Hello,

We make sewn orthopaedic supports, and want to add a soft pneumatic rehabilitation glove. It closes and opens the hand of a stroke patient who can't do so alone, at home or in a clinic. We expect to sell 30,000 a year. We start with one size: an adult right hand, about 180 mm from wrist to middle fingertip, with a wrist about 170 mm round.

Each digit should go from straight to at least 150 degrees of bend in all, in 3 seconds. It must close against 0.1 kg at the fingertip, the limp finger's own share included, and then straighten the limp finger again. The therapist must be able to leave any digit out of the exercise, from the glove itself, for five minutes at a time. A carer must be able to let all the air out by hand, without a tool.

The air comes from our existing table unit, up to 1 m away. It has one outlet, an M10 x 1 male nipple with a 6.6 mm bore. It gives 30 kPa of suction to 100 kPa of pressure, at 5 litres a minute. The glove gets wiped damp, so we want no electricity on the hand.

These patients have weak arms: please stay under 200 g. Nothing should stand more than 30 mm above the back of the hand, or it catches on the bed table. Nothing hard may stand more than 1 mm into the inside, where it would mark the skin.

The glove should cost us about 15 euros in parts and labour, without the table unit. I can fund 18 plastics moulds at most. Our machines can't sew through hard parts, and stitching them on by hand is too slow.

Regards

---

**What a limp finger asks for**

The hardest moment is a straight digit held level. From the middle of the first bending group to the pad of the fingertip is 84 mm, so 0.1 kg asks 0.98 N x 84 mm = 0.08 N m. With the glove's own digit I take 0.09 N m, at 100 kPa.

The back of a finger also grows as it bends. The finger keeps its length about 10.5 mm under the cloth's face. From a slight curl of 31.5 degrees to a fist of 190, the back lengthens by 10.5 mm x 2.77 rad = 29 mm.

**Choosing what pushes, and what lets a digit rest**

| Question | Option | At the brief's limits | Verdict |
|---|---|---|---|
| Actuator | Cast silicone finger | 150,000 a year at 10 minutes' cure is 25,000 h of mould time; a blown part takes a minute or less | Dearer, against 15 euros |
| | Smooth 12 mm PVC tube on the back, 0.4 mm wall | Pushes with 10 N, but has to stretch by half. Even 2 MPa in its 15 mm2 of wall takes 30 N | Stalls |
| | Blow-moulded bellows on the back | 10.6 N, 0.129 N m | Chosen |
| Layer under it | Tape that can't stretch | The back must grow 29 mm | Blocks the fist |
| | Stretch-faced neoprene | Springs back from twice its length | Chosen |
| Resting a digit | Solenoids at the wrist | Electricity on the hand | Out |
| | Five hoses | The table unit has one outlet | Out |
| | One hose, a manifold and five hand valves | No wire | Chosen |

One bellows runs the whole length of each digit. Separate ones at the 14 finger joints would need two air joints each, and one at the five closed tips: 23 in place of 5. The price is that all groups of a digit share one pressure and can't be driven singly.

**The bellows and its height above the finger**

The crests are 16 to 16.5 mm and the roots 8.4 mm. I take the folds to push like a piston of 11.6 mm, which is still to be tested. That gives 106 mm2 x 0.1 N/mm2 = 10.6 N. The axis lies 11.5 mm above the cloth, so the lever to the middle of the strip is 12.25 mm.

A full group has four folds in 13.4 mm between 6 mm saddles. Its eight flanks are each about 3.8 mm deep, so some 30 mm of wall is folded up there. The 10 to 12 mm that a bending group lengthens comes from unfolding. The wall is 0.4 mm. At a crest, 0.1 x 8 / 0.4 = 2 MPa, where plasticised PVC breaks at 10 MPa or more. How thin the crests blow, and how long the folds last, is still to be tested.

In a fist the folds and the stretched cloth take their part. With 0.35 N/mm for the folds and 1 N/mm for the cloth, both estimates to be tested:

| Digit | Bend in all | Needed | At the start | Left in the fist |
|---|---|---|---|---|
| Thumb | 5 x 35 = 175° | 0.09 N m | 0.129 | 0.105 to 0.109 |
| Index, middle, ring | 5 x 38 = 190° | 0.09 | 0.129 | 0.120 to 0.122 |
| Little | 4 x 42 = 168° | 0.09 | 0.129 | 0.112 to 0.115 |

There is no motor, reducer or bearing on the hand. The wearer's joints guide the motion.

The strip's rivet holes are 18.6 mm apart where the lands are 20 mm apart. The 1.4 mm over a height of 11.5 mm gives such a group a resting curl of 7 degrees.

**Holding a soft tube on soft cloth**

Saddles carry the bellows by its 8 mm lands. Each has a 6.5 mm side slot, so a finished bellows snaps in sideways. To save moulds, one saddle shape serves all 28 places. Two on the little finger are turned round, closed toward the outside of the sideways curve.

Sewing is ruled out, so a small plate under the cloth sends two studs through punched holes, and they are welded into the block. The plate squeezes the 1.5 mm cloth to 0.8 mm and stands 0.6 mm proud of the inside.

The end blocks take the full thrust 12.25 mm above the middle of the cloth: 10.6 x 12.25 = 130 N mm. On a foot only as long as a saddle this would tip about an edge 3 mm from the studs, and pull about 22 N on each. The root holder's foot reaches 14 mm back, so the front stud has a 13.65 mm lever and takes at most 10 N.

At the root, the bellows' neck is solvent-bonded 4 mm deep into a nipple. That is 100 mm2 for 5 N. The nipple's collar sits in the holder's groove. At the tip, a bulb in the cap's groove takes the pull of suction.

**Air from the table unit to five digits**

The stem has a 4 x 1.5 mm O-ring in a 4.2 mm groove, squeezed by a fifth in the 6.6 mm bore. The M10 x 1 union nut engages 5 mm. Three turns back bring the ring's middle, 2.2 mm in, out of the bore. The hose is 1.2 m long.

The hand valves are tapered plugs with a quarter turn. A hollow LDPE cone, 0.2 mm oversize, sits in a harder acetal body with damping grease. The cone is moulded in an unsplit bore, because a seam would cross the ports when shut.

A plug with only a straight bore would lock the air in: a resting digit would keep its pose, and the union nut couldn't empty it. So the plug also has a 1.2 mm side hole, and the body a 1.2 mm vent. When shut, they join the digit to the open air, and it goes limp. The supply closes at 46 degrees of turn and the vent opens at 57, so the supply never blows out there. Between the two the digit holds its air, so the handle has to go to its stop.

The bellows total about 650 mm and grow by 300 mm. At 106 mm2 that is 100 cm3, or 0.2 l of free air at 100 kPa: 2.4 s at 5 l/min.

**Materials and processes at 30,000 a year**

| Pieces | Material | Process | What it asks of the shape |
|---|---|---|---|
| Cuff, hand wrap, back panel, straps | Neoprene | Die-cut | Holes punched in the same stroke |
| Back strips, pockets | Neoprene | Shaped over a pad | Round shoulders |
| Hook patches | Hook tape | Die-cut | Flat |
| Bellows | PVC | Blow moulded | Straight and round, three lengths |
| Saddles, holders, caps, plates, nipples, box | ABS | Injection moulded | Draft, cored feet; it welds and solvent-bonds |
| Manifold, stoppers, valve bodies, stem, nut | Acetal | Injection moulded | Side cores; the nut's core unscrews |
| Valve plugs | LDPE | Injection moulded | A low bead that strips |
| Face plate, tag | PET film | Die-cut | Flat |

Bought in: 6 x 4 mm soft PVC tube, two 2.2 x 9.5 mm screws and the O-ring. There is no cable.

**Closing the box over a cuff**

1. Sew cuff, wrap, panel and strips. Weld on the empty box base while its floor can still be backed, then the blocks, except the little finger's two turned saddles. Sew on the pockets.
2. Bond each bellows to its nipple, test it for leaks and snap it in. Push the two turned saddles onto the little finger's bellows, and weld them.
3. Fit tubes and valves to the manifold, lay it in the base and put on the lid.
4. Drive the screws from below, with the cuff still open. One lies beside the cuff. The other is reached through a 6 mm hole in it.
5. Sew on the flaps' hook patches, then fit link tubes and straps.

For service the two screws open the box without undoing a rivet, and a bellows snaps out with its nipple once the tube is off the barb. The little finger's is blocked by its two turned saddles; a way to change it has yet to be worked out.

**Check against the brief**

| Target | Verdict |
|---|---|
| Hand 180 mm, wrist 170 mm | Met: 182 mm to a straight fingertip; cuff about 170 mm |
| 150° in every digit | To be tested on hands: planned for 168° at the little finger, the least of the five |
| 3 s | To be tested: 2.4 s before the pump's loss under pressure; its flow up to 100 kPa has to be asked of the buyer |
| 0.1 kg closing | To be tested: estimated at 0.105 N m in the weakest group, against 0.09 |
| Straighten a limp finger | To be tested: about 0.06 N m, some 60 g at the tip |
| Rest a digit for 5 minutes | To be tested: what leaks past the shut plug should leave by the vent |
| Let out all air by hand | Met: three turns of the nut, less 0.3 mm of play, draw the O-ring back 2.7 mm, past the 2.2 mm it needs, and vent every digit whose valve is open; a shut valve has already vented its own, and one left halfway must be turned to a stop |
| Table unit's nipple, 1 m away | Met: M10 x 1, 1.2 m hose |
| No electricity | Met |
| 200 g | Met: 170 g; even the whole 1.2 m of hose on top, about 23 g, keeps it under |
| 30 mm high | Met: 25 mm above the top of the hand's back, at the ring finger's valve when shut |
| 1 mm inside | Met: 0.6 mm |
| 18 moulds | Met: 13 injection, 3 blow |
| No sewing through hard parts | Met: all blocks are welded through the cloth |
| 15 euros | Not costed: parts and labour, with 42 plates to weld, must be added up before moulds are ordered. Served by one-piece bellows, a common saddle, welded plates and hand valves |

Weak spots that stay open:
- Opening is weaker than closing, and won't lift the 0.1 kg that a digit closes on. The brief asks this only for the limp finger, whose share must be set against the 60 g.
- In a fist the pocket must hold about 4 N along the finger, or it slips and torque is lost. If a pull test on hands shows slip, the pocket must be longer or tighter.
- The thumb reaches the ring and little fingers only if the wearer's base joint is swung over. Do the exercises need that reach? The buyer must say.
- The middle finger's feed tube rubs the side of its notch and pushes its valve over by about 1 mm. The notch or the valve's place must change.

design.py (build123d, millimetres) builds the pieces and their assembly, and ends with product, the parts list, where each made piece names the folder of its shop programs. Its other words: bodies: what moves as one, the first standing still; joins: how the copies of a body hold; joints: a tree, each at 0 in the pose drawn; holds_by: the pair that keeps a setting, or hand, or load; flexible: thin and springy; stops: copies that meet at the end of a range; cables: drawn only; order: each copy with the way it comes from, and how far; show: about six seconds of the product at work; stands: false if it is held, hung or bolted down; tube: a soft hose that may be pinched shut; flexes: a piece that bends as the hinge; slings: cloth or cord fast to two bodies; in_place: wound, tied or threaded where it sits; yearly: how many are made in a year; spec: the ratings, loads, sizes and flows of such a product; drives: what moves each axis; tools: tool points with their payload. Part 1 of 2:

FILE: design.py
"""Soft pneumatic rehabilitation glove, right hand, size M, as worn with the fingers a little curled.

Five bellows lie in saddles that are riveted to the backs of the digits. Air lengthens them, the neoprene stretches over
the knuckles, the wearer's finger keeps its length, and so it curls; suction straightens it. One hose feeds a manifold in
the wrist box, and a hand valve in each branch shuts off and vents its digit. The table unit with pump, solenoids and boards is a
cabinet of its own. x runs toward the fingertips, y toward the thumb.

Each digit has ONE blow-moulded bellows and one back strip, without a joint or cross seam. A soft piece can flex between
two links only, so these two are listed in lengths from saddle to saddle; their tools make them whole
"""

import math
from functools import cache

from build123d import *


# Fabric: neoprene, faced with stretch jersey (blue) or stretch loop pile (black); it springs back from twice its length
CLOTH = 1.5
HOOK_TAPE = 0.8
CUFF_X, WRIST_X = -20, 30  # the cuff has the wrist's girth from its rear edge to where the hand begins
BACK_Z = 76
LAYER = CLOTH + HOOK_TAPE
# The faces of the hand that the fabric lies on: y and depth under the back at the wrist, roll toward the little finger, flare toward the knuckles
FACETS = {
    "palm": (20, 39, 174, 2),
    "thenar": (53.5, 28, -130, 15.5),
    "thumb": (50, 20, -55, 7.5),
    "index": (28, 0, -7, -1),
    "middle": (0, 0, 0, 0),
    "ring": (3, 0, 4, 0.6),
    "little": (-9, 1.4, 18, 6.3),
    "edge": (-17, 10, 120, 26),
}
# The radius with which the fabric turns from each face to the next, on the hand and on the wrist
TURNS = {"palm": 9, "thenar": 8, "thumb": 10, "index": 20, "middle": 16, "ring": 12, "little": 4, "edge": 18}
CUFF_TURNS = {"palm": 9, "thenar": 8, "thumb": 13, "middle": 30, "little": 4, "edge": 17}
SIDE_Z, PALM_Z = BACK_Z - 16, BACK_Z - 28  # where the back of the hand ends, and where the palm begins
PANEL_SEAM_X, PANEL_SEAM_SKEW = 86, 2
WRAP_START_Y = 15  # inner end of cuff and hand wrap
FLAP_END_X, FLAP_END_Y, FLAP_R, FLAP_SLANT = 35, 46, 16, 30
PALM_OPENING = (92, 1, 44, 50)  # centre and half axes
STRAP_W, WEB_X, WEB_R, WEB_NOTCH = 18, 98, 10, (88, 50)
# The thumb strap's pad, about its patch: it passes the index's root holder, stands out over the thumb's saddles, and narrows into a band
PAD_OUTLINE = [(-7, -13), (17, 8), (44, 12), (44, 23), (27, 31), (-17, 5)]
PAD_R, BAND_W, BAND_Y, BAND_ROLL, BAND_X = 8, 14, 18, -28, 23  # the band slants through the web into the palm, and runs back to BAND_X
PATCH_L, PATCH_W, STRAP_LIFT = 15, 10, LAYER + 2
FLAP_PATCH_L, FLAP_PATCH_W = 40, 16
STITCH_D, STITCH_L, STITCH_W, BINDING_D, PAD_STITCH_L = 0.5, 3, 1.6, 2, 28

# Stalls. The back strip's width at each of its saddles; the pocket laps over its skirts.
FINGER_BACK, THUMB_BACK = [30, 30, 20, 20, 20, 20], [28, 27, 23, 23, 23, 23]
KNUCKLE_W, FINGER_WEB = 23, 15
SHOULDER_R, SKIRT_H, RIM_DROP = 5, 8, 5.5
FINGER_DEPTH, THUMB_DEPTH, PULP_R = 15.5, 17.5, 8  # inside, a finger has 20 x 18 and 64 round; the thumb 23 x 20 and 74
POCKET_GROUPS, MOUTH = 3, 4  # a pocket reaches over the last fold groups, and a little past their first saddle
OPENING_L, OPENING_W = 8, 13

# Digits. A step leads from one saddle to the next: length of the bellows, bend toward the palm, turn toward the thumb.
PITCH, SHORT_PITCH = 20, 16
FLAT, CURL, SHORT, SPLAY = (PITCH, 0, 0), (PITCH, 7, 0), (SHORT_PITCH, 0, 0), (SHORT_PITCH, 0, 18)
LONG_FINGER = [FLAT, FLAT, CURL, CURL, CURL, CURL, CURL]
STEPS = {
    "thumb": [FLAT, FLAT, CURL, CURL, CURL, CURL],
    "index": LONG_FINGER,
    "middle": LONG_FINGER,
    "ring": LONG_FINGER,
    "little": [SHORT, SPLAY, CURL, CURL, CURL, CURL],
}
# Each root holder on its face of the hand: along, across, heading
ROOTS = {"thumb": (18.5, 1.5, 12), "index": (44, 9, -2), "middle": (46, 11, -3), "ring": (32, -14.5, -4), "little": (35.5, -20, -24)}
ROOT_GROUPS = {"thumb": 1, "index": 2, "middle": 2, "ring": 2, "little": 2}  # fold groups on the back of the hand, which don't bend
DIGITS = list(STEPS)

# Bellows: the middle of its wall is a zigzag with round turns, about 16 over the crests and 8.4 in the roots
AXIS_H = 11.5
LAND_D, FOLD_R, FOLD_PLAY = 8, 0.5, 0.3
ZIGZAG = (2.3, 9.5)  # radii of its inner and outer corners
FOLDS = {PITCH: 4, SHORT_PITCH: 3}
SKIN = 0.4  # wall
BULB_D, BULB_L, BULB_X = 10.5, 2.8, 0.4  # the closed tip, by which suction pulls the cap
# The nipple's collar is a socket: the neck is solvent-bonded in it by its outside, which the mould sizes
COLLAR_D, SOCKET_L, SOCKET_FLOOR, BOND_GAP, COLLAR_PLAY = 10.5, 4, 1.2, 0.05, 0.3
COLLAR_T = SOCKET_L + SOCKET_FLOOR

# Saddles
SADDLE_L, SADDLE_W, SADDLE_H, SADDLE_R = 6, 14.5, 18.5, 6
SLOT_W, ARM_END, BORE_FLARE = 6.5, 5.5, 6
HOLDER_SLOT_W, BARB_SLOT_W = 7.4, 5  # the bare barb passes its slot, and the tube on it doesn't
HOLDER_BACK, END_WALL, CAP_FRONT, CAP_NOSE_R = 5.5, 1.6, 7, 13
ROOT_COLLAR_X = -HOLDER_BACK + END_WALL + (COLLAR_T + COLLAR_PLAY) / 2
NECK_END = ROOT_COLLAR_X - COLLAR_T / 2 + SOCKET_FLOOR
DRAFT, LEAD_IN = 0.6, 0.3
HOLDER_HEEL, CAP_HEEL, HEEL_W, HEEL_H = 14, 9.5, 9, 2.8  # the feet that take the bellows' moment at its ends
NOSE_CORING, HOLDER_CORING, CAP_CORING = (4.3, 2.2, 8, 15), (-1.2, 5.5, 2.6, 4.8), (0.1, 3.4, 2.6, 4.8)  # x, length, width and height
CORING_Y = (-4.2, 4.2)

# A rivet plate under each block: its two studs pass through punched holes, and are welded ultrasonically into the block.
# Their shoulders leave the neoprene squeezed to RIVET_GRIP, so that the plate lies nearly flush on the skin side
RIVET_PITCH, PUNCHED_D, RIVET_GRIP, SINK = 6.5, 3, 0.8, 0.2
STUD_D, STUD_L, STUD_HOLE_L, PLATE_W, PLATE_T = 2.4, 2.8, 5, 5.5, 1.1
END_RIVET_X = -3.6  # under root holder and tip cap the plate lies lengthwise

# Ultrasonic shear joints, drawn as moulded: a loose pilot finds the hole, and the band behind it, larger than the hole, melts in
WELD_TIGHT, WELD_PILOT_PLAY, WELD_RAMP = 0.3, 0.2, 0.15
STUD_WELD_L, STOPPER_WELD_L = 1.5, 1

# Tubes and barbs: 6 x 4 mm tube
TUBE_D, TUBE_BORE = 6, 4
STEM_D, BARB_D, BARB_TIP_D, BARB_L, BARB_CONE, PASSAGE = 4.2, 4.7, 3.8, 6, 3, 2.4

# Hand valve, about its port axis
VALVE_D, VALVE_BELOW, VALVE_ABOVE = 9, 4.5, 4.8
PLUG_D, PLUG_TAPER, PLUG_TIGHT = 6, 1, 0.2  # bore at the ports, degrees a side, and what the plug is larger
BEAD, BEAD_H, BEAD_PLAY = 0.3, 1.4, 0.1
BEAD_RAMP, VALVE_MOUTH_D = 0.2, 6.8  # the bead's sloped back, by which it strips from the mould, and its lead-in in the body
CORING_D, CORED_TO = 3.6, 2.2  # the plug is hollow from both ends, up to so far from the port axis
VENT_D = 1.2  # the plug's side hole and the body's vent, which let the air out of a shut digit
LUG_H, LUG_ANGLE, VALVE_TURN = 2, 40, 90
HANDLE_L, HUB_D, WING_W, HANDLE_T, DISH_D = 26, 10, 4, 3.2, 5.6
# x, y and height over the back of the hand; heading, nose down, roll on its barbs. The rolls let neighbouring wings pass over each other.
VALVES = {
    "thumb": (16, 58, -8, 9, 9, -55),
    "index": (36, 31.5, 10, 17, 0, 17),
    "middle": (33.5, 12, 11, 7, -1, 7),
    "ring": (34, -9, 11, -4, 0, 14),
    "little": (38, -26, 8.5, -5, 6, 20),
}
TAG_D, TAG_BAND, TAG_T, TAG_AT = 20, 9, 0.2, 18

# Wrist box: half of its outline at the parting, from the forearm side round to the finger side, with each corner's radius
BOX_OUTLINE = [(-21.5, 32, 4), (-2, 38, 28), (15, 32, 8), (20, 8, 70)]
BOX_H, PORT_H, WALL, BOX_DRAFT = 17, 10.5, 2.2, 2
RIM, FACE_T = 1.8, 0.5
HEADER_X, HEADER_D, HEADER_BORE, HEADER_HALF = 3, 7.4, 5, 28.5
BRANCH_Y = {"index": 25.5, "middle": 8.5, "ring": -8.5, "little": -25.5}
REAR_Y = 20.5
RIB_Y, RIB_T, LIP_H, LIP_PLAY = 14.2, 1.2, 1.5, 0.2
SKIRT_T, CRADLE_PLAY, NOTCH_D, GRIP_D = 1, 0.3, 7, 5.5  # the two rear notches pinch their tubes, as strain relief
SCREW_X, SCREW_Y, WELL_D, WELL_H = -4, 29, 4.8, 2.4  # a screw head in a well under each end of the base
DRIVER_HOLE_D = 6  # punched in the cuff under the well on the thumb side, for screw and driver; the other well overhangs the cuff
SCREW_D, SCREW_L, SCREW_GRIP, TOWER_D, BOSS_D, PILOT_D = 2.2, 9.5, 2, 7.6, 4.6, 1.7
BOX_RIVET_X, BOX_RIVET_Y, BOX_PAD_H = (-13, 9), (7, 23), 3  # four rivet plates hold the base on the cuff
STOPPER_L, STOPPER_HEAD = 1.6, 1.2

# Hose and its connector; the hose is 1.2 m long, and is drawn short
HOSE_WAY = [(-56, -25, BACK_Z - 2), (-76, -38, 30)]
CONNECTOR_AT, CONNECTOR_HEADING = (-70, -88), -80
# A union nut for the table unit's M10 x 1 nipple (ISO 261), whose 6.6 bore squeezes the O-ring by a fifth
THREAD_D, THREAD_PITCH, THREAD_L = 10, 1, 5
NUT_D, NUT_FLOOR, NUT_PLAY, FLUTES, FLUTE_D, FLUTE_DEPTH = 14.5, 2, 0.3, 12, 2, 0.6
SHANK_D, FLANGE_D, FLANGE_T, NOSE_D, NOSE_L = 5, 8.4, 2, 6.4, 4.5
GROOVE_D, GROOVE_W, GROOVE_AT, LIP_D = 4.2, 2, 1.2, 6.2  # the O-ring's groove in the nose, and the lip ahead of it
RING_BORE, RING_CORD = 4, 1.5
LOOP_WAY = [(-41, 33, BACK_Z + 8), (-39, 46, BACK_Z + 2)]

ON_FLOOR = (Align.CENTER, Align.CENTER, Align.MIN)
UNDER = (Align.CENTER, Align.CENTER, Align.MAX)
HALF = SADDLE_L / 2
SCREW_SPOTS = [(SCREW_X, -SCREW_Y), (SCREW_X, SCREW_Y)]
FLANGE_X = NUT_FLOOR + FLANGE_T
NUT_L = FLANGE_X + THREAD_L
# The nut's thread runs on round the flange to the floor, so that its core screws out
NUT_THREAD = {"male": False, "d": THREAD_D, "pitch": THREAD_PITCH, "from": [NUT_L, 0, 0], "to": [NUT_FLOOR, 0, 0]}
GROOVE_X = FLANGE_X + GROOVE_AT
STUD_SPOTS = [Pos(0, side * RIVET_PITCH / 2) for side in (-1, 1)]
END_RIVET = Pos(END_RIVET_X, 0, 0) * Rot(0, 0, 90)
BOX_RIVETS = [Pos(x, y) for x in BOX_RIVET_X for y in BOX_RIVET_Y]


# ---------------------------------------------------------------- places

def point(frame, x=0, y=0, z=0):
    return (frame * Pos(x, y, z)).position


def way(frame, x=0, y=0, z=0):
    return point(frame, x, y, z) - frame.position


def facet(name, lift=0, flared=True):
    y, depth, roll, flare = FACETS[name]
    return Pos(WRIST_X, y, BACK_Z - depth) * Rot(roll, 0, 0) * Rot(0, -flare * flared, 0) * Pos(0, 0, lift)


def wrist_facet(name, lift=0):
    """Behind the hand its faces run straight along the forearm."""
    return facet(name, lift, flared=name == "palm")


def chain(first, steps):
    """The frames of a digit's saddles, and of the spans that lead to them; all stand on the fabric.

    Each step makes half of its bend at either saddle; root holder and tip cap lie in line with their spans."""
    up, down = Pos(0, 0, AXIS_H), Pos(0, 0, -AXIS_H)
    feet, spans = [first], [None]
    for k, (pitch, bend, turn) in enumerate(steps, 1):
        half = up * Rot(0, bend / 2, turn / 2) * down
        spans.append(feet[-1] * half if k > 1 else first)
        feet.append(spans[-1] * Pos(pitch, 0, 0) * (half if k < len(steps) else Pos()))
    return feet, spans


def station(steps, k):
    """How far along the straight bellows saddle k sits."""
    return sum(pitch for pitch, _, _ in steps[:k])


def strip_station(steps, k):
    """How far along the back strip saddle k is riveted."""
    feet = chain(Pos(), steps)[0]
    return sum((b.position - a.position).length for a, b in zip(feet, feet[1:k + 1]))


def strip_start(steps, k):
    """Where the whole back strip starts, seen from its span k."""
    feet, spans = chain(Pos(), steps)
    return Pos(point(spans[k].inverse() * feet[k - 1]).X - strip_station(steps, k - 1), 0, 0)


def length_of(placed, steps, k):
    """Span k of something that runs straight along the whole digit, from saddle to saddle.

    Its ends are square, and just meet the next span on the outside of the bend"""
    feet, spans = chain(Pos(), steps)
    mitred = placed
    for saddle, keep in ((k - 1, Keep.TOP), (k, Keep.BOTTOM)):
        if 0 < saddle < len(steps):
            mitred = mitred.split(Plane(spans[k].inverse() * feet[saddle] * Rot(0, 90, 0)), keep)
    reach = mitred.bounding_box()
    with BuildPart() as length:
        add(placed)
        with Locations(reach.center()):
            Box(reach.size.X, 2 * reach.size.Y, 2 * reach.size.Z, mode=Mode.INTERSECT)
    return length.part


CHAINS = {d: chain(facet(d) * Pos(*ROOTS[d][:2]) * Rot(0, 0, ROOTS[d][2]), STEPS[d]) for d in DIGITS}
FEET, SPANS = ({d: CHAINS[d][part] for d in DIGITS} for part in (0, 1))
BOX_AT = Pos(0, 0, BACK_Z)
DRIVER_HOLE_AT = BOX_AT * Pos(SCREW_X, SCREW_Y)
MANIFOLD_AT = BOX_AT * Pos(HEADER_X, 0, PORT_H)
PORT_AT = {d: MANIFOLD_AT * Pos(HEADER_D / 2 + 0.5, y, 0) for d, y in BRANCH_Y.items()}
PORT_AT["thumb"], PORT_AT["hose"] = (MANIFOLD_AT * Pos(-HEADER_D / 2 - 0.5, y, 0) * Rot(0, 0, 180) for y in (REAR_Y, -REAR_Y))
NIPPLE_AT = {d: FEET[d][0] * Pos(NECK_END - SOCKET_FLOOR, 0, AXIS_H) for d in DIGITS}
VALVE_AT = {d: Pos(x, y, BACK_Z + up) * Rot(0, 0, heading) * Rot(0, dip, 0) * Rot(roll, 0, 0) for d, (x, y, up, heading, dip, roll) in VALVES.items()}
CONNECTOR = Pos(*CONNECTOR_AT, NUT_D / 2) * Rot(0, 0, CONNECTOR_HEADING)
PANEL_SEAM = Pos(PANEL_SEAM_X, 0, 0) * Rot(0, 0, PANEL_SEAM_SKEW)
RIVET_AT = {(d, k): stand * Pos(0, 0, -SINK) * (Pos() if 0 < k < len(STEPS[d]) else END_RIVET) for d in DIGITS for k, stand in enumerate(FEET[d])}
RIVET_AT.update({("box", n): BOX_AT * spot for n, spot in enumerate(BOX_RIVETS)})
STRAP_AT = facet("index", LAYER) * Pos(13, 7, 0)
PATCH_AT = STRAP_AT * Pos(0, 0, -LAYER) * Rot(0, 0, 40)
BAND_AT = STRAP_AT * Pos(BAND_X, BAND_Y, 0) * Rot(BAND_ROLL, 0, 0)
PALM_STRAP_AT = wrist_facet("edge", LAYER) * Pos(-47, -9, 0) * Rot(0, 0, -27)
PALM_PATCH_AT = PALM_STRAP_AT * Pos(STRAP_W / 3 + PATCH_L / 2, 0, -LAYER)
# The two straps lap in the palm
STRAP_LAP = Axis(point(BAND_AT, STRAP_W / 2), way(BAND_AT, z=1)).intersect(Plane(facet("palm", STRAP_LIFT + CLOTH)))
PALM_STRAP_WAY = STRAP_LAP - PALM_STRAP_AT.position
# The pocket lies along the last span but one; its origin is the middle of its round end
POCKET_AT = {d: SPANS[d][-2] * Pos(point(SPANS[d][-2].inverse() * FEET[d][-1], z=-RIM_DROP).X, 0, -RIM_DROP) * Rot(180, 0, 0) for d in DIGITS}
FLAP_PATCH_AT = facet("palm") * Pos(-FLAP_PATCH_L / 2 - 1, -4, 0)
WRAP_PATCH_AT = facet("palm") * Pos(PATCH_W / 2 + 1, -4, 0) * Rot(0, 0, 90)


# ---------------------------------------------------------------- fabric

def drape(facets, radii, middle, reach, rear=None):
    """The faces of a sheet that lies on one facet after another and turns between them with these radii.

    The first and the last facet only end it; it runs reach to each side of the point middle, or its flats start at the plane rear."""
    lines, faces = [], []
    for a, b, radius in zip(facets, facets[1:], [0, *radii, 0]):
        first, second = way(a, z=1), way(b, z=1)
        along = first.cross(second).normalized()
        crease = Plane(a).offset(-radius).intersect(Plane(b).offset(-radius)).position
        centre = crease + along * (Vector(middle) - crease).dot(along)
        enter, leave = ([centre + normal * radius + along * s for s in (-reach, reach)] for normal in (first, second))
        turn = [Face.revolve(Edge.make_line(*enter), first.get_angle(second), Axis(centre, along))] if radius else []
        if rear:
            enter[0], leave[0] = (Axis(line[0], along).intersect(rear) for line in (enter, leave))
        if lines:
            faces.append(Face(Wire.make_polygon([*enter, *lines[::-1]])))
        faces += turn
        lines = leave
    return faces


def trimmed(faces, keep, *cuts):
    """What is left of the faces inside keep and outside the cuts."""
    left = []
    for face in faces:
        inside = face & keep
        for part in inside.faces() if inside else []:
            rest = part.cut(*cuts) if cuts else part
            left += rest.faces() if rest else []
    return left


def cloth(faces):
    """Fabric under these outer faces."""
    shell = Shell(faces)
    bend = next(f for f in shell.faces() if f.geom_type == GeomType.CYLINDER)
    return Solid.thicken(shell, -CLOTH if bend.is_circular_convex else CLOTH)


def facing(direction, at):
    return Plane(at, z_dir=direction).location


def block(frame, x0, x1, y0, y1, z0, z1):
    return frame * Pos(x0, y0, z0) * Solid.make_box(x1 - x0, y1 - y0, z1 - z0)


def round_ended(frame, length, width, z0, z1):
    """A prism from the frame's origin along its x, with round corners."""
    with BuildPart() as prism:
        with BuildSketch(Plane(frame).offset(z0)):
            RectangleRounded(length, width, 0.42 * width, align=(Align.MIN, Align.CENTER))
        extrude(amount=z1 - z0)
    return prism.part


def punches(rivets):
    """What punches the two holes for each of these rivet plates."""
    return [at * spot * Pos(0, 0, -2 * CLOTH) * Solid.make_cylinder(PUNCHED_D / 2, 2 * CLOTH + 0.5) for at in rivets for spot in STUD_SPOTS]


def wrap_faces(face, turns, start, end):
    """Once round wrist or hand from x = start on: from the palm over thumb and back to the palm again, where the flap lies over the first turn."""
    facets = [facing((0, -1, 0), (0, WRAP_START_Y, 0)), *map(face, turns), face("palm", LAYER), face("thenar", LAYER), face("thumb", -3)]
    faces = drape(facets, [*turns.values(), turns["palm"] + LAYER], (start, 15, BACK_Z - 20), end - start, Plane.YZ.offset(start - 0.5))
    return faces[:-3], faces[-3:]


def hand_faces():
    return wrap_faces(facet, TURNS, WRIST_X, FEET["middle"][2].position.X + PITCH / 2)


def thumb_room():
    """Where the thumb's own strip takes over from the hand wrap."""
    return block(FEET["thumb"][ROOT_GROUPS["thumb"]], 0, 60, -THUMB_BACK[0] / 2, THUMB_BACK[0], -45, 10)


def beside_flap():
    """What is cut away round the flap: its corner toward the forearm is round, and its edge slants up into the palm."""
    slant = math.tan(math.radians(FLAP_SLANT)) * FLAP_END_Y
    with BuildPart() as waste:
        with BuildSketch():
            Rectangle(4 * PANEL_SEAM_X, 2 * FLAP_END_Y, align=(Align.CENTER, Align.MIN))
            with BuildSketch(mode=Mode.SUBTRACT) as flap:
                Polygon((CUFF_X - 1, -1), (FLAP_END_X + slant, -1), (FLAP_END_X, FLAP_END_Y), (CUFF_X - 1, FLAP_END_Y), align=None)
                fillet(flap.vertices().group_by(Axis.Y)[-1].sort_by(Axis.X)[0], FLAP_R)
        extrude(amount=BACK_Z)
    return waste.part


def cuff_faces():
    zone = block(Pos(), CUFF_X, WRIST_X, -90, 110, 0, BACK_Z + 30)
    wrap, flap = wrap_faces(wrist_facet, CUFF_TURNS, CUFF_X, WRIST_X + 10)
    return trimmed(wrap, zone) + trimmed(flap, zone, beside_flap())


def make_cuff():
    """Black band round the wrist, closed by its own flap. The hand is wider, so the glove can't creep toward the fingers."""
    with BuildPart() as cuff:
        add(cloth(cuff_faces()))
        add(punches(RIVET_AT.values()), mode=Mode.SUBTRACT)
        with Locations(DRIVER_HOLE_AT):
            Cylinder(DRIVER_HOLE_D / 2, 4 * CLOTH, mode=Mode.SUBTRACT)
    return cuff.part


def hand_wrap_faces():
    with BuildPart() as zone:
        add(block(Pos(), WRIST_X, 120, -90, 110, 0, BACK_Z + 30))
        split(bisect_by=Plane(PANEL_SEAM * Rot(0, 90, 0)), keep=Keep.BOTTOM)
        with BuildSketch(Plane.XY.offset(SIDE_Z)):
            with Locations(PALM_OPENING[:2]):
                Ellipse(*PALM_OPENING[2:])
        extrude(amount=-BACK_Z, mode=Mode.SUBTRACT)
        add(thumb_room(), mode=Mode.SUBTRACT)
    wrap, flap = hand_faces()
    return trimmed(wrap, zone.part) + trimmed(flap, zone.part, beside_flap())


def make_hand_wrap():
    """Black wrap that widens from the cuff over the back of the hand and the ball of the thumb; it carries the root holders, and is open in the palm."""
    with BuildPart() as wrap:
        add(cloth(hand_wrap_faces()))
        add(punches(RIVET_AT.values()), mode=Mode.SUBTRACT)
    return wrap.part


def make_back_panel():
    """Blue panel over the knuckles, with a notch for the thumb strap, and a web where the little finger splays."""
    knuckles = [point(FEET[d][ROOT_GROUPS[d]], y=side * KNUCKLE_W / 2) for d in DIGITS[1:] for side in (1, -1)]
    knuckles[-1] = point(FEET["little"][ROOT_GROUPS["little"]], y=-KNUCKLE_W)  # on round the edge of the hand
    knuckles[-2:-2] = [point(SPANS[d][ROOT_GROUPS[d] + 1], FINGER_WEB, side * KNUCKLE_W / 2) for d, side in (("ring", -1), ("little", 1))]
    notch = Vector(WEB_NOTCH)
    with BuildPart() as zone:
        with BuildSketch(Plane.XY.offset(SIDE_Z)):
            Polygon(*[(p.X, p.Y) for p in [notch, *knuckles][::-1]], (60, notch.Y), (60, knuckles[-1].Y), align=None)
        extrude(amount=BACK_Z)
        split(bisect_by=Plane(PANEL_SEAM * Rot(0, 90, 0)), keep=Keep.TOP)
    with BuildPart() as panel:
        add(cloth(trimmed(hand_faces()[0], zone.part)))
        add(punches(RIVET_AT.values()), mode=Mode.SUBTRACT)
    return panel.part


def back_form(steps, widths, inset=0, past=0):
    """The back of a straight digit, from the hand to its round end; past lengthens it downward and toward the hand."""
    at = [strip_station(steps, k) for k in range(len(steps) + 1)][-len(widths):]
    side = [(at[0] - MOUTH - past, widths[0]), (at[1], widths[1]), (at[2] - MOUTH - 1, widths[2]), (at[-1], widths[-1])]
    with BuildPart() as form:
        with BuildSketch(Plane.XY.offset(-inset)) as plan:
            Polygon(*[(x, inset - w / 2) for x, w in side], *[(x, w / 2 - inset) for x, w in side[::-1]], align=None)
            fillet([v for v in plan.vertices() if at[0] < v.X < at[-1]], 10)
            with Locations((at[-1], 0)):
                Circle(widths[-1] / 2 - inset)
        extrude(amount=inset - SKIRT_H - past)
        fillet(form.edges().group_by(Axis.Z)[-1].sort_by(Axis.X)[1:], SHOULDER_R - inset)
    return form.part


def strip_rivets(steps, widths):
    """The rivet plates along a back strip; their holes set the pitch of its saddles."""
    rivets = [Pos(strip_station(steps, k), 0, 0) for k in range(len(steps) + 1)][-len(widths):]
    return [*rivets[:-1], rivets[-1] * END_RIVET]


def strip(steps, widths, k, cut_to=2 * THUMB_BACK[0]):
    """Span k of a digit's back strip, which stretches between the rivets."""
    whole = back_form(steps, widths) - back_form(steps, widths, CLOTH) - punches(strip_rivets(steps, widths))
    with BuildPart() as piece:
        add(length_of(strip_start(steps, k) * whole, steps, k))
        Box(4 * PITCH, cut_to, 4 * SKIRT_H, mode=Mode.INTERSECT)
    return piece.part


def make_knuckle_strip():
    return strip(LONG_FINGER, FINGER_BACK, 3, KNUCKLE_W)


def make_web_strip():
    """Leads from the flat back onto the round finger."""
    return strip(LONG_FINGER, FINGER_BACK, 4, KNUCKLE_W)


def make_finger_strip():
    return strip(LONG_FINGER, FINGER_BACK, 5)


def make_tip_strip():
    return strip(LONG_FINGER, FINGER_BACK, 7)


def make_thumb_root_strip():
    return strip(STEPS["thumb"], THUMB_BACK, 2)


def make_thumb_web_strip():
    return strip(STEPS["thumb"], THUMB_BACK, 3)


def make_thumb_back_strip():
    return strip(STEPS["thumb"], THUMB_BACK, 4)


def make_thumb_tip_strip():
    return strip(STEPS["thumb"], THUMB_BACK, 6)


def under_saddle(k):
    """Where saddle k, counted from the tip, lies along a pocket."""
    return point(POCKET_AT["middle"].inverse() * FEET["middle"][-1 - k], z=-RIM_DROP).X


def pulp_form(width, depth, opening=False, skin=0, past=0):
    """The room in a pocket, straight and palm side up, or with skin its outside; past lengthens it at rim, mouth and opening."""
    length = MOUTH + past - under_saddle(POCKET_GROUPS)
    with BuildPart() as form:
        with BuildSketch(Plane.XY.offset(-past)):
            with Locations((-length, 0)):
                SlotCenterToCenter(2 * length, width + 2 * skin)
        extrude(amount=past + depth - CLOTH + skin)
        fillet(form.edges().group_by(Axis.Z)[-1], PULP_R - CLOTH + skin)
        split(bisect_by=Plane.YZ.offset(-length))
        if opening:  # under the middle joint, with a turned edge
            with BuildSketch(Plane.XY.offset(depth / 2)):
                with Locations((under_saddle(POCKET_GROUPS - 1), 0)):
                    Ellipse(OPENING_L / 2 + skin, OPENING_W / 2 + skin)
            extrude(amount=depth / 2 + past / 3)
    return form.part


def pocket(width, depth, opening=False):
    """One piece, cut to the straight digit."""
    with BuildPart() as piece:
        add(pulp_form(width, depth, opening, CLOTH))
        add(pulp_form(width, depth, opening, past=1), mode=Mode.SUBTRACT)
    return piece.part


def make_finger_pocket():
    return pocket(FINGER_BACK[-1], FINGER_DEPTH, opening=True)


def make_thumb_pocket():
    return pocket(THUMB_BACK[-1], THUMB_DEPTH)


def make_thumb_strap():
    """From the back of the hand through the web of the thumb into the palm."""
    palm = facet("palm", STRAP_LIFT)
    facets = [facing((-1, 0, 0), (20, 0, 0)), STRAP_AT, facing((1, 0, 0), (WEB_X, 0, 0)), palm, facing((-1, 0, 0), (40, 0, 0))]
    faces = drape(facets, [WEB_R, WEB_R], (WEB_X, 40, PALM_Z), 50)
    with BuildPart() as zone:
        with BuildSketch(Plane(STRAP_AT).offset(WEB_R)) as outline:
            Polygon(*PAD_OUTLINE, align=None)
            fillet(outline.vertices().filter_by(lambda v: v.X < PAD_OUTLINE[3][0]), PAD_R)
        extrude(amount=-2 * WEB_R)
        add(block(BAND_AT, 0, WEB_X, -BAND_W / 2, BAND_W / 2, -BACK_Z, WEB_R))
    with BuildPart() as strap:
        add(cloth(trimmed(faces, zone.part)))
    return strap.part


def along_palm_strap(origin, up):
    """A frame whose x runs along the palm strap."""
    return Plane(origin, up.cross(PALM_STRAP_WAY).cross(up), up).location


def make_palm_strap():
    """From the thumb strap across the palm to the edge of the wrist, where its patch hooks onto the cuff."""
    facets = [facing((0, 0, 1), (0, 0, BACK_Z)), wrist_facet("edge", LAYER), facet("palm", STRAP_LIFT + CLOTH), facing((0, 1, 0), (0, 60, 0))]
    faces = drape(facets, [WEB_R], (35, 0, PALM_Z), 70)
    outward = PALM_STRAP_WAY.cross(way(PALM_STRAP_AT, z=1) + way(facet("palm"), z=1)).cross(PALM_STRAP_WAY)
    with BuildPart() as strap:
        add(cloth(trimmed(faces, round_ended(along_palm_strap(PALM_STRAP_AT.position, outward), PALM_STRAP_WAY.length + STRAP_W / 2, STRAP_W, -30, 30))))
    return strap.part


def hook_patch(length, width):
    with BuildPart() as patch:
        with BuildSketch():
            RectangleRounded(length, width, 3)
        extrude(amount=HOOK_TAPE)
    return patch.part


def make_strap_patch():
    return hook_patch(PATCH_L, PATCH_W)


def make_flap_patch():
    return hook_patch(FLAP_PATCH_L, FLAP_PATCH_W)


# ---------------------------------------------------------------- bellows

def bellows_line(steps, past=0):
    """The middle of the wall, from the open neck, lengthened by past, to the closed tip."""
    land, bulb, tip = (LAND_D - SKIN) / 2, (BULB_D - SKIN) / 2, station(steps, len(steps)) + BULB_X
    points = [(NECK_END + SKIN / 2 - past, land)]
    for k, (pitch, _, _) in enumerate(steps):
        start, flanks = station(steps, k) + HALF + FOLD_PLAY, 2 * FOLDS[pitch]
        points += [(start + n * (pitch - SADDLE_L - 2 * FOLD_PLAY) / flanks, ZIGZAG[n % 2] if 0 < n < flanks else land) for n in range(flanks + 1)]
    rear, front = (tip + side * (BULB_L - SKIN) / 2 for side in (-1, 1))
    with BuildLine() as line:
        FilletPolyline(*points, (rear, land), (rear, bulb), (front, bulb), (front, 0), radius=FOLD_R)
    return line.wire()


@cache
def whole_bellows(*steps):
    """Blown straight, in one piece."""
    with BuildPart() as bellows:
        with BuildSketch(Plane.XY.offset(AXIS_H)):
            make_face(bellows_line(steps).offset_2d(SKIN / 2, closed=True))
            Rectangle(20 * PITCH, 2 * AXIS_H, align=(Align.CENTER, Align.MIN), mode=Mode.INTERSECT)
        revolve(axis=Axis((0, 0, AXIS_H), (1, 0, 0)))
    return bellows.part


def bellows(steps, k):
    return length_of(Pos(-station(steps, k - 1), 0, 0) * whole_bellows(*steps), steps, k)


def make_neck_bellows():
    return bellows(LONG_FINGER, 1)


def make_root_bellows():
    return bellows(LONG_FINGER, 2)


def make_finger_bellows():
    return bellows(LONG_FINGER, 4)


def make_tip_bellows():
    return bellows(LONG_FINGER, 7)


def make_short_neck_bellows():
    return bellows(STEPS["little"], 1)


def make_short_root_bellows():
    return bellows(STEPS["little"], 2)


# ---------------------------------------------------------------- saddles

def arch(bore=0, slot=0):
    """A saddle seen along the digit; with a bore, it is open to one side for the land to snap in."""
    with BuildSketch() as outline:
        with Locations((0, -SINK)):
            Rectangle(SADDLE_W, SADDLE_H + SINK, align=(Align.CENTER, Align.MIN))
        fillet(outline.vertices().group_by(Axis.Y)[-1], SADDLE_R)
        if bore:
            with Locations((0, AXIS_H)):
                Circle(bore / 2, mode=Mode.SUBTRACT)
                Rectangle(SADDLE_W, slot, align=(Align.MAX, Align.CENTER), mode=Mode.SUBTRACT)
            with Locations((-ARM_END, AXIS_H)):
                Rectangle(SADDLE_W, SADDLE_H, align=(Align.MAX, Align.MIN), mode=Mode.SUBTRACT)
    return Plane.YZ * outline.sketch


def heel(parting, length):
    """A foot from the mould's parting back to its round end."""
    with BuildPart() as foot:
        with BuildSketch(Plane.YZ.offset(parting)):
            with Locations((0, -SINK)):
                Rectangle(HEEL_W, HEEL_H + SINK, align=(Align.CENTER, Align.MIN))
        extrude(amount=-length - parting, taper=DRAFT)
        with BuildSketch(Plane.XY.offset(-1)):
            RectangleRounded(2 * length, HEEL_W + 1, HEEL_W / 2 - 1)
        extrude(amount=SADDLE_H, mode=Mode.INTERSECT)
    return foot.part


def stud_holes(rivet=Pos(), base=-SINK, depth=STUD_HOLE_L):
    """The holes for a rivet plate's studs, with a lead-in; they also core the block"""
    hole = Rot(0, -90, 0) * turned([(base, STUD_D + LEAD_IN), (base + LEAD_IN, STUD_D), (base + depth, STUD_D - 0.1)])
    return [rivet * spot * hole for spot in STUD_SPOTS]


def coring(size, across=(0,)):
    """Slots from below that keep the walls even"""
    x, length, width, height = size
    with BuildPart() as slots:
        with BuildSketch(Plane.XY.offset(-SINK)):
            with Locations(*[(x, y) for y in across]):
                RectangleRounded(length, width, 1)
        extrude(amount=height, taper=1)
    return slots.solids()


def collar_room(x, diameter, length, reach=SADDLE_W):
    """The groove that a collar slides into from the side; it widens toward its mouth"""
    radius, half, flare = (diameter + COLLAR_PLAY) / 2, (length + COLLAR_PLAY) / 2, math.tan(math.radians(DRAFT))
    with BuildPart() as room:
        with BuildSketch(Plane.YZ.shift_origin((0, 0, AXIS_H)).offset(x)):
            Circle(radius)
            Polygon((0, radius), (-reach, radius + reach * flare), (-reach, -radius - reach * flare), (0, -radius), align=None)
        extrude(amount=length, both=True)
        with BuildSketch():
            Polygon(*[(x + side * (half - y * flare), y) for side, y in ((1, radius), (-1, radius), (-1, -reach), (1, -reach))], align=None)
        extrude(amount=SADDLE_H, mode=Mode.INTERSECT)
    return room.part


def make_saddle():
    """Its bore opens toward both faces, so that the land can bend in it."""
    mouth = LAND_D + SADDLE_L * math.tan(math.radians(BORE_FLARE))
    with BuildPart() as saddle:
        extrude(arch(SLOT_W, SLOT_W), HALF, both=True, taper=DRAFT)
        add([Pos(0, 0, AXIS_H) * turned([(-HALF, mouth), (0, LAND_D), (HALF, mouth)]), *stud_holes()], mode=Mode.SUBTRACT)
    return saddle.part


def make_root_holder():
    """A saddle with a back wall and a groove, which holds the nipple's collar against pressure and suction"""
    with BuildPart() as holder:
        extrude(Pos(ROOT_COLLAR_X, 0, 0) * arch(LAND_D, HOLDER_SLOT_W), HALF - ROOT_COLLAR_X, dir=(1, 0, 0), taper=DRAFT)
        extrude(Pos(ROOT_COLLAR_X, 0, 0) * arch(TUBE_D + 0.5, BARB_SLOT_W), HOLDER_BACK + ROOT_COLLAR_X, dir=(-1, 0, 0), taper=DRAFT)
        add(heel(ROOT_COLLAR_X, HOLDER_HEEL))
        add([collar_room(ROOT_COLLAR_X, COLLAR_D, COLLAR_T), *stud_holes(END_RIVET), *coring(HOLDER_CORING, CORING_Y)], mode=Mode.SUBTRACT)
    return holder.part


def make_tip_cap():
    """A saddle with a round nose and a groove: the closed tip pushes on the nose, and pulls by its bulb"""
    with BuildPart() as cap:
        extrude(Pos(BULB_X, 0, 0) * arch(), CAP_FRONT, dir=(1, 0, 0), taper=DRAFT)
        with Locations((CAP_FRONT - CAP_NOSE_R, 0, -1)):
            Cylinder(CAP_NOSE_R, SADDLE_H + 2, align=ON_FLOOR, mode=Mode.INTERSECT)
        fillet(cap.faces().sort_by(Axis.X)[-1].edges(), 0.6)
        extrude(Pos(BULB_X, 0, 0) * arch(LAND_D, SLOT_W), HALF + BULB_X, dir=(-1, 0, 0), taper=DRAFT)
        add(heel(BULB_X, CAP_HEEL))
        add([collar_room(BULB_X, BULB_D, BULB_L), *stud_holes(END_RIVET), *coring(CAP_CORING, CORING_Y), *coring(NOSE_CORING)], mode=Mode.SUBTRACT)
    return cap.part


def shear_joint(hole, length, band):
    """The (x, diameter) points of a peg that is welded into this hole, from its shoulder to its tip"""
    tight, pilot = hole + WELD_TIGHT, hole - WELD_PILOT_PLAY
    return [(0, tight), (band, tight), (band + WELD_RAMP, pilot), (length - LEAD_IN, pilot), (length, pilot - 2 * LEAD_IN)]


def make_rivet_plate():
    """Its origin is where the studs' shoulders meet the block; the edge toward the skin is round"""
    with BuildPart() as plate:
        with BuildSketch(Plane.XY.offset(-RIVET_GRIP)):
            SlotCenterToCenter(RIVET_PITCH, PLATE_W, rotation=90)
        extrude(amount=-PLATE_T)
        fillet(plate.edges().group_by(Axis.Z)[0], 0.6)
        with Locations(*STUD_SPOTS):
            add(Rot(0, -90, 0) * turned([(-RIVET_GRIP, PUNCHED_D), (0, PUNCHED_D), *shear_joint(STUD_D, STUD_L, STUD_WELD_L)]))
    return plate.part


# ---------------------------------------------------------------- air fittings

def turned(profile):
    """A body about x from (x, diameter) points."""
    with BuildPart() as body:
        with BuildSketch():
            Polygon((profile[0][0], 0), (profile[-1][0], 0), *[(x, d / 2) for x, d in profile[::-1]], align=None)
        revolve(axis=Axis.X)
    return body.part


def barb(root=0):
    """For 6 x 4 tube; it points along x from 0, and its stem reaches back by root."""
    return turned([(-root, STEM_D), (BARB_L - BARB_CONE, STEM_D), (BARB_L - BARB_CONE, BARB_D), (BARB_L, BARB_TIP_D)])


def passage(x0, x1):
    """Cored from x1, and narrowing toward x0."""
    taper = 2 * abs(x1 - x0) * math.tan(math.radians(0.6))
    return turned(sorted([(x0, PASSAGE - taper), (x1, PASSAGE)]))


def make_inlet_nipple():
    """Its socket backs the bonded neck all round, and the air presses the neck against it"""
    seat = LAND_D + BOND_GAP
    mouth = seat + 2 * SOCKET_L * math.tan(math.radians(DRAFT))
    with BuildPart() as nipple:
        add(turned([(0, COLLAR_D), (COLLAR_T, COLLAR_D)]))
        add(Rot(0, 0, 180) * barb())
        add(passage(SOCKET_FLOOR, -BARB_L), mode=Mode.SUBTRACT)
        add(turned([(SOCKET_FLOOR, seat), (COLLAR_T - LEAD_IN, mouth), (COLLAR_T, mouth + 2 * LEAD_IN)]), mode=Mode.SUBTRACT)
    return nipple.part


def sector(z, height, middle, angle):
    return Pos(0, 0, z) * Rot(0, 0, middle - angle / 2) * Solid.make_cylinder(VALVE_D, height, angle=angle)


def valve_cone(z0, z1, extra=0):
    """The taper that plug and body share."""
    radii = [(PLUG_D + extra) / 2 + z * math.tan(math.radians(PLUG_TAPER)) for z in (z0, z1)]
    return Pos(0, 0, z0) * Solid.make_cone(*radii, z1 - z0)


def make_valve_body():
    with BuildPart() as body:
        with Locations((0, 0, -VALVE_BELOW)):
            Cylinder(VALVE_D / 2, VALVE_BELOW + VALVE_ABOVE + LUG_H - 0.2, align=ON_FLOOR)
        add([sector(VALVE_ABOVE, LUG_H, middle, 180 - LUG_ANGLE) for middle in (0, 180)], mode=Mode.SUBTRACT)  # leaves two stop lugs
        with PolarLocations(VALVE_D / 2, 2):
            add(barb(root=1))
        add(valve_cone(-VALVE_BELOW, VALVE_ABOVE), mode=Mode.SUBTRACT)
        with Locations((0, 0, VALVE_ABOVE)):  # lead-in for the plug's bead
            Cylinder(VALVE_MOUTH_D / 2, LUG_H, align=ON_FLOOR, mode=Mode.SUBTRACT)
            Cone(PLUG_D / 2, VALVE_MOUTH_D / 2, 1, align=UNDER, mode=Mode.SUBTRACT)
        with PolarLocations(0, 2):
            add(passage(1, VALVE_D / 2 + BARB_L), mode=Mode.SUBTRACT)
        add(Rot(0, 0, 90) * turned([(1, VENT_D), (VALVE_D / 2 + 1, VENT_D + 0.1)]), mode=Mode.SUBTRACT)  # the vent, which the open plug covers
    return body.part


def make_valve_plug(tight=PLUG_TIGHT):
    """Open with its wings along the tube; shut, its side hole joins the digit to the body's vent. The collar's gaps end the quarter turn on the body's lugs.

    The soft, hollow cone has no mould seam, and is squeezed in the hard body by more than the moulds stray, in damping grease: that seals it and keeps its setting, with about 0.1 N m."""
    handle_z, bead_z = VALVE_ABOVE + LUG_H, -VALVE_BELOW - BEAD_PLAY
    end_d = PLUG_D + 2 * bead_z * math.tan(math.radians(PLUG_TAPER))
    bead = Rot(0, -90, 0) * turned([(0, end_d - 2 * BEAD), (BEAD_H - BEAD_RAMP, end_d + 2 * BEAD), (BEAD_H, end_d + tight)])
    with BuildPart() as plug:
        with BuildSketch(Plane.XY.offset(handle_z)) as outline:
            RectangleRounded(HANDLE_L, WING_W, 1.8)
            Circle(HUB_D / 2)
            fillet([v for v in outline.vertices() if abs(v.X) < HUB_D / 2 and abs(abs(v.Y) - WING_W / 2) < 0.01], 3)
        extrude(amount=HANDLE_T)
        fillet(plug.edges().group_by(Axis.Z)[-1], 0.7)
        with Locations((0, 0, VALVE_ABOVE + 0.2)):
            Cylinder(VALVE_D / 2, LUG_H - 0.2, align=ON_FLOOR)
        add([sector(VALVE_ABOVE, LUG_H, lug - VALVE_TURN / 2, VALVE_TURN + LUG_ANGLE + 1) for lug in (90, 270)], mode=Mode.SUBTRACT)
        add(valve_cone(bead_z, handle_z, tight))
        with Locations((0, 0, bead_z - BEAD_H)):  # the hollow bead that snaps past the end of the body
            add(bead)
            Cone(CORING_D / 2, CORING_D / 2 - 0.1, BEAD_H - bead_z - CORED_TO, align=ON_FLOOR, mode=Mode.SUBTRACT)
        add(Rot(0, -90, 0) * turned([(CORED_TO, CORING_D), (handle_z, CORING_D + 0.6), (handle_z + HANDLE_T, DISH_D)]), mode=Mode.SUBTRACT)
        Cylinder(PASSAGE / 2, VALVE_D, rotation=(0, 90, 0), mode=Mode.SUBTRACT)
        add(Rot(0, 0, -90) * turned([(0, VENT_D), (VALVE_D / 2, VENT_D)]), mode=Mode.SUBTRACT)  # the side hole, which faces the digit's port when shut
    return plug.part


def manifold_ports():
    return [MANIFOLD_AT.inverse() * port for port in PORT_AT.values()]


def header_core(side):
    """One half of the header's bore, cored from its end."""
    return Rot(0, 0, side * 90) * turned([(0, HEADER_BORE - 0.5), (HEADER_HALF - STOPPER_L, HEADER_BORE), (HEADER_HALF, HEADER_BORE)])


def make_manifold():
    """Four barbs toward the fingers, two toward the forearm for thumb and hose"""
    with BuildPart() as manifold:
        Cylinder(HEADER_D / 2, 2 * HEADER_HALF, rotation=(90, 0, 0))
        with Locations(*manifold_ports()):
            add(barb(root=2))
        add([header_core(1), header_core(-1)], mode=Mode.SUBTRACT)
        with Locations(*manifold_ports()):
            add(passage(-HEADER_D / 2, BARB_L), mode=Mode.SUBTRACT)
    return manifold.part


def make_manifold_stopper():
    """Welded ultrasonically into each end of the header, while a nest backs the header's wall"""
    spigot = [(-x, d) for x, d in shear_joint(HEADER_BORE, STOPPER_L, STOPPER_WELD_L)[::-1]]
    with BuildPart() as stopper:
        add(turned([*spigot, (0, HEADER_D), (STOPPER_HEAD, HEADER_D)]))
    return stopper.part

def make_connector():
    """The stem on the hose. It doesn't turn: the nut draws its flange against the table unit's nipple, and its nose carries the O-ring in a groove."""
    lip, end = GROOVE_X + GROOVE_W, FLANGE_X + NOSE_L
    with BuildPart() as stem:
        add(turned([(-NUT_PLAY, SHANK_D), (NUT_FLOOR, SHANK_D), (NUT_FLOOR, FLANGE_D), (FLANGE_X, FLANGE_D)]))
        add(turned([(FLANGE_X, NOSE_D), (GROOVE_X, NOSE_D), (GROOVE_X, GROOVE_D), (lip, GROOVE_D), (lip, LIP_D), (end - LEAD_IN, LIP_D), (end, LIP_D - 2 * LEAD_IN)]))
        add(Pos(-NUT_PLAY, 0, 0) * Rot(0, 0, 180) * barb())
        add([passage(0, -NUT_PLAY - BARB_L), passage(0, end)], mode=Mode.SUBTRACT)
    return stem.part


def make_connector_nut():
    """Turned by two fingers; it runs loose on the stem, captive between flange and hose. Three turns back vent the glove."""
    with BuildPart() as nut:
        with BuildSketch(Plane.YZ.offset(NUT_L)):
            Circle(NUT_D / 2)
            with PolarLocations((NUT_D + FLUTE_D) / 2 - FLUTE_DEPTH, FLUTES, start_angle=180 / FLUTES):
                Circle(FLUTE_D / 2, mode=Mode.SUBTRACT)
        extrude(amount=-NUT_L, taper=DRAFT)
        add(turned([(0, NUT_D - 3), (1.5, NUT_D + 0.2), (NUT_L, NUT_D + 0.2)]), mode=Mode.INTERSECT)
        add(turned([(0, SHANK_D + NUT_PLAY), (NUT_FLOOR, SHANK_D + NUT_PLAY), (NUT_FLOOR, THREAD_D), (NUT_L - 0.5, THREAD_D), (NUT_L, THREAD_D + 1)]), mode=Mode.SUBTRACT)
    return nut.part


def make_o_ring():
    with BuildPart() as ring:
        Torus((RING_BORE + RING_CORD) / 2, RING_CORD / 2)
    return ring.part


def tube(start, end, corners=(), lead=BARB_L, tail=BARB_L):
    """From the root of one barb to the root of another, straight for lead and tail, with round bends; each frame points along its barb."""
    ease = 10 if corners else (point(end, tail) - point(start, lead)).length / 4
    route = [start.position, point(start, lead + ease), *map(Vector, corners), point(end, tail + ease), end.position]
    rooms = [ease, *[(b - a).length / 2 for a, b in zip(route[1:], route[2:-1])], ease]
    with BuildPart() as piece:
        with BuildLine():
            at = route[0]
            for before, corner, after, room in zip(route, route[1:], route[2:], map(min, rooms, rooms[1:])):
                enter, leave = (corner + (p - corner).normalized() * 0.97 * room for p in (before, after))
                if (corner - before).get_angle(after - corner) > 0.01:
                    Line(at, enter)
                    TangentArc(enter, leave, tangent=corner - before)
                    at = leave
            Line(at, route[-1])
        with BuildSketch(Plane(start.position, z_dir=way(start, 1))):
            Circle(TUBE_D / 2)
            Circle(TUBE_BORE / 2, mode=Mode.SUBTRACT)
        sweep()
    return piece.part


def feed_tube(digit):
    inlet = VALVE_AT[digit] * Rot(0, 0, 180) * Pos(VALVE_D / 2, 0, 0)
    if digit == "thumb":
        return tube(PORT_AT[digit], inlet, LOOP_WAY, lead=20, tail=TAG_AT + TAG_BAND)
    return tube(PORT_AT[digit], inlet)


def link_tube(digit):
    return tube(VALVE_AT[digit] * Pos(VALVE_D / 2, 0, 0), NIPPLE_AT[digit] * Rot(0, 0, 180))


def make_supply_hose():
    return tube(PORT_AT["hose"], CONNECTOR * Pos(-NUT_PLAY, 0, 0) * Rot(0, 0, 180), HOSE_WAY, lead=20)


def make_tag():
    """The round on/off label; its tail is wrapped round the thumb's tube."""
    with BuildPart() as tag:
        with BuildSketch(Plane.YZ):
            Circle(TUBE_D / 2 + TAG_T)
            Circle(TUBE_D / 2, mode=Mode.SUBTRACT)
            Polygon((0, 0), (0, TUBE_D), (-TUBE_D / 2, TUBE_D), align=None, mode=Mode.SUBTRACT)
        extrude(amount=TAG_BAND / 2, both=True)
        with BuildSketch(Plane.XY.offset(TUBE_D / 2)):
            Rectangle(TAG_BAND, TAG_D / 2, align=(Align.CENTER, Align.MAX))
            with Locations((0, -TAG_D / 2 - 2)):
                Circle(TAG_D / 2)
        extrude(amount=TAG_T)
    return tag.part


# ---------------------------------------------------------------- wrist box

def box_outline(inset=0):
    corners = [*[(x, -y, radius) for x, y, radius in BOX_OUTLINE], *BOX_OUTLINE[::-1]]
    with BuildSketch() as outline:
        Polygon(*[corner[:2] for corner in corners], align=None)
        if inset:
            offset(amount=-inset, kind=Kind.INTERSECTION)
        for x, y, radius in corners:
            fillet(outline.vertices().sort_by_distance((x, y, 0))[0], radius - inset)
    return outline.sketch


def box_half(way_up, depth, inset, edge):
    """Base (-1) or lid (1) as a drafted solid from the parting, with a round edge."""
    with BuildPart() as half:
        extrude(Pos(0, 0, PORT_H) * box_outline(inset), depth, dir=(0, 0, way_up))
        draft(half.faces().sort_by(Axis.Z)[1:-1], Plane((0, 0, PORT_H), z_dir=(0, 0, way_up)), BOX_DRAFT)
        fillet(half.edges().group_by(Axis.Z)[0 if way_up < 0 else -1], edge)
    return half.part


def tube_notches(rise):
    """The ways for the six tubes and the seat of the header, open by rise toward the other half."""
    with BuildPart() as notches:
        for name, port in PORT_AT.items():
            width, start = (NOTCH_D, 0) if name in BRANCH_Y else (GRIP_D, 2 * BARB_L)
            with BuildSketch(Plane(BOX_AT.inverse() * port * Pos(start, 0, 0) * Rot(0, 90, 0))):
                Circle(width / 2)
                with Locations((-rise / 2, 0)):
                    Rectangle(abs(rise), width)
            extrude(amount=25 - start)
        with Locations((HEADER_X, 0, PORT_H)):
            Cylinder((HEADER_D + CRADLE_PLAY) / 2, 2 * RIB_Y + 4, rotation=(90, 0, 0))
    return notches.part


def box_ribs(root_z):
    """Cradles for the manifold, from the floor or the ceiling to the parting"""
    with BuildPart() as ribs:
        with BuildSketch(Plane.XY.offset(root_z)):
            with Locations((HEADER_X, -RIB_Y), (HEADER_X, RIB_Y)):
                Rectangle(HEADER_D + 3, RIB_T)
        extrude(amount=PORT_H - root_z, taper=DRAFT)
    return ribs.part


def box_stud_holes():
    return [hole for rivet in BOX_RIVETS for hole in stud_holes(rivet, 0, BOX_PAD_H)]


def make_box_base():
    with BuildPart() as base:
        add(box_half(-1, PORT_H, 0, 3))
        add(box_half(-1, PORT_H - WALL, WALL, 3 - WALL), mode=Mode.SUBTRACT)
        add(box_ribs(WALL / 2))
        with BuildSketch(Plane.XY.offset(PORT_H)):  # the lip that locates the lid
            add(box_outline(SKIRT_T + LIP_PLAY))
            add(box_outline(WALL), mode=Mode.SUBTRACT)
        extrude(amount=LIP_H - 0.1)
        with Locations(*SCREW_SPOTS):
            Cone(TOWER_D / 2 + 0.1, TOWER_D / 2, WELL_H + SCREW_GRIP, align=ON_FLOOR)
            Cone(WELL_D / 2 + 0.05, WELL_D / 2, WELL_H, align=ON_FLOOR, mode=Mode.SUBTRACT)
            Cylinder(SCREW_D / 2 + 0.15, PORT_H, align=ON_FLOOR, mode=Mode.SUBTRACT)
        with BuildSketch(Plane.XY.offset(WALL)):  # pads for the rivets' studs
            with Locations(*BOX_RIVETS):
                SlotCenterToCenter(RIVET_PITCH, PLATE_W, rotation=90)
        extrude(amount=BOX_PAD_H - WALL)
        add(box_stud_holes(), mode=Mode.SUBTRACT)
        add(tube_notches(LIP_H), mode=Mode.SUBTRACT)
    return base.part


def make_box_lid():
    ceiling = BOX_H - FACE_T - WALL
    with BuildPart() as lid:
        add(box_half(1, BOX_H - PORT_H, 0, 1))
        add(box_half(1, ceiling - PORT_H, WALL, 0.5), mode=Mode.SUBTRACT)
        extrude(Pos(0, 0, PORT_H) * box_outline(SKIRT_T), LIP_H, mode=Mode.SUBTRACT)
        extrude(Pos(0, 0, BOX_H) * box_outline(RIM), -FACE_T, mode=Mode.SUBTRACT)
        add(box_ribs(ceiling + WALL / 2))
        with Locations(*[(x, y, WELL_H + SCREW_GRIP) for x, y in SCREW_SPOTS]):  # the screws' bosses reach down to the base
            Cone(BOSS_D / 2, BOSS_D / 2 + 0.1, ceiling + WALL / 2 - WELL_H - SCREW_GRIP, align=ON_FLOOR)
            Cone(PILOT_D / 2 + 0.1, PILOT_D / 2 - 0.04, ceiling - WELL_H - SCREW_GRIP, align=ON_FLOOR, mode=Mode.SUBTRACT)
        add(tube_notches(-LIP_H), mode=Mode.SUBTRACT)
    return lid.part


def make_face_plate():
    with BuildPart() as plate:
        extrude(box_outline(RIM + 0.2), FACE_T)
    return plate.part


def make_box_screw():
    with BuildPart() as screw:
        Cylinder(2.1, 1.8, align=ON_FLOOR)
        fillet(screw.edges().group_by(Axis.Z)[-1], 0.8)
        with Locations((0, 0, -SCREW_L)):
            Cone(0.2, SCREW_D / 2, 1.75, align=ON_FLOOR)
        Cylinder(SCREW_D / 2, SCREW_L - 1.75, align=UNDER)
        with Locations((0, 0, 1.8)):
            for turn in (0, 90):
                Box(2.2, 0.5, 2, rotation=(0, 0, turn), mode=Mode.SUBTRACT)
    return screw.part


# ---------------------------------------------------------------- where the copies stand

# A link is (digit, number of its saddle); the root holder is number 0, and span k leads to saddle k.
LINKS = [(d, k) for d in DIGITS for k in range(ROOT_GROUPS[d] + 1, len(FEET[d]))]
TIPS = [(d, len(STEPS[d])) for d in DIGITS]
FINGER_STRIPS = ["Knuckle strip", "Web strip", "Finger strip", "Finger strip", "Tip strip"]
THUMB_STRIPS = ["Thumb root strip", "Thumb web strip", "Thumb back strip", "Thumb back strip", "Thumb tip strip"]
# Where the little finger's bellows curves sideways, its saddles are closed toward the outside of the curve
TURNED_ROUND = [("little", 1), ("little", 2)]


def saddle_of(link):
    return "Root holder" if link[1] == 0 else "Tip cap" if link in TIPS else "Saddle"


def span_of(link):
    """The kind of length of bellows that leads to this saddle."""
    step = STEPS[link[0]][link[1] - 1]
    if link[1] == 1:
        return "Short neck" if step == SHORT else "Neck"
    return "Tip" if link in TIPS else {FLAT: "Root", SPLAY: "Short root", CURL: "Finger"}[step]


def strip_of(link):
    return (THUMB_STRIPS if link[0] == "thumb" else FINGER_STRIPS)[link[1] - len(FEET[link[0]])]


def pocket_of(digit):
    return "Thumb pocket" if digit == "thumb" else "Finger pocket"


def places():
    """For each piece, the place of each copy by the link or digit that it belongs to."""
    at = {"Rivet plate": RIVET_AT}

    def put(name, key, place):
        at.setdefault(name, {})[key] = place

    for d in DIGITS:
        for k, (stand, span) in enumerate(zip(FEET[d], SPANS[d])):
            put(saddle_of((d, k)), (d, k), stand * Rot(0, 0, 180 * ((d, k) in TURNED_ROUND)))
            if span:
                put(f"{span_of((d, k))} bellows", (d, k), span)
            if (d, k) in LINKS:
                put(strip_of((d, k)), (d, k), span)
        put(pocket_of(d), d, POCKET_AT[d])
        put("Inlet nipple", d, NIPPLE_AT[d])
        put("Valve body", d, VALVE_AT[d])
        put("Valve plug", d, VALVE_AT[d])
    return at


PLACES = places()

if __name__ == "__main__":
    saddle, holder, cap, nipple = make_saddle(), make_root_holder(), make_tip_cap(), make_inlet_nipple()
    neck, root, finger, tip = make_neck_bellows(), make_root_bellows(), make_finger_bellows(), make_tip_bellows()
    knuckle_strip, web_strip, finger_strip, tip_strip = make_knuckle_strip(), make_web_strip(), make_finger_strip(), make_tip_strip()
    thumb_back_strip, finger_pocket, patch = make_thumb_back_strip(), make_finger_pocket(), make_strap_patch()
    valve_body, valve_plug = make_valve_body(), make_valve_plug()
    stopper, screw, rivet = make_manifold_stopper(), make_box_screw(), make_rivet_plate()
    assembly = Compound(children=[
        Pos() * make_cuff(),  # Cuff-1
        Pos() * make_hand_wrap(),  # Hand wrap-1
        Pos() * make_back_panel(),  # Back panel-1
        Pos() * make_thumb_strap(),  # Thumb strap-1
        Pos() * make_palm_strap(),  # Palm strap-1
        *[at * patch for at in (PATCH_AT, PALM_PATCH_AT, WRAP_PATCH_AT)],  # Strap patch
        FLAP_PATCH_AT * make_flap_patch(),  # Flap patch-1
        *[at * knuckle_strip for at in PLACES["Knuckle strip"].values()],  # Knuckle strip
        *[at * web_strip for at in PLACES["Web strip"].values()],  # Web strip
        *[at * finger_strip for at in PLACES["Finger strip"].values()],  # Finger strip
        *[at * tip_strip for at in PLACES["Tip strip"].values()],  # Tip strip
        SPANS["thumb"][2] * make_thumb_root_strip(),  # Thumb root strip-1
        SPANS["thumb"][3] * make_thumb_web_strip(),  # Thumb web strip-1
        *[at * thumb_back_strip for at in PLACES["Thumb back strip"].values()],  # Thumb back strip
        SPANS["thumb"][-1] * make_thumb_tip_strip(),  # Thumb tip strip-1
        *[at * finger_pocket for at in PLACES["Finger pocket"].values()],  # Finger pocket
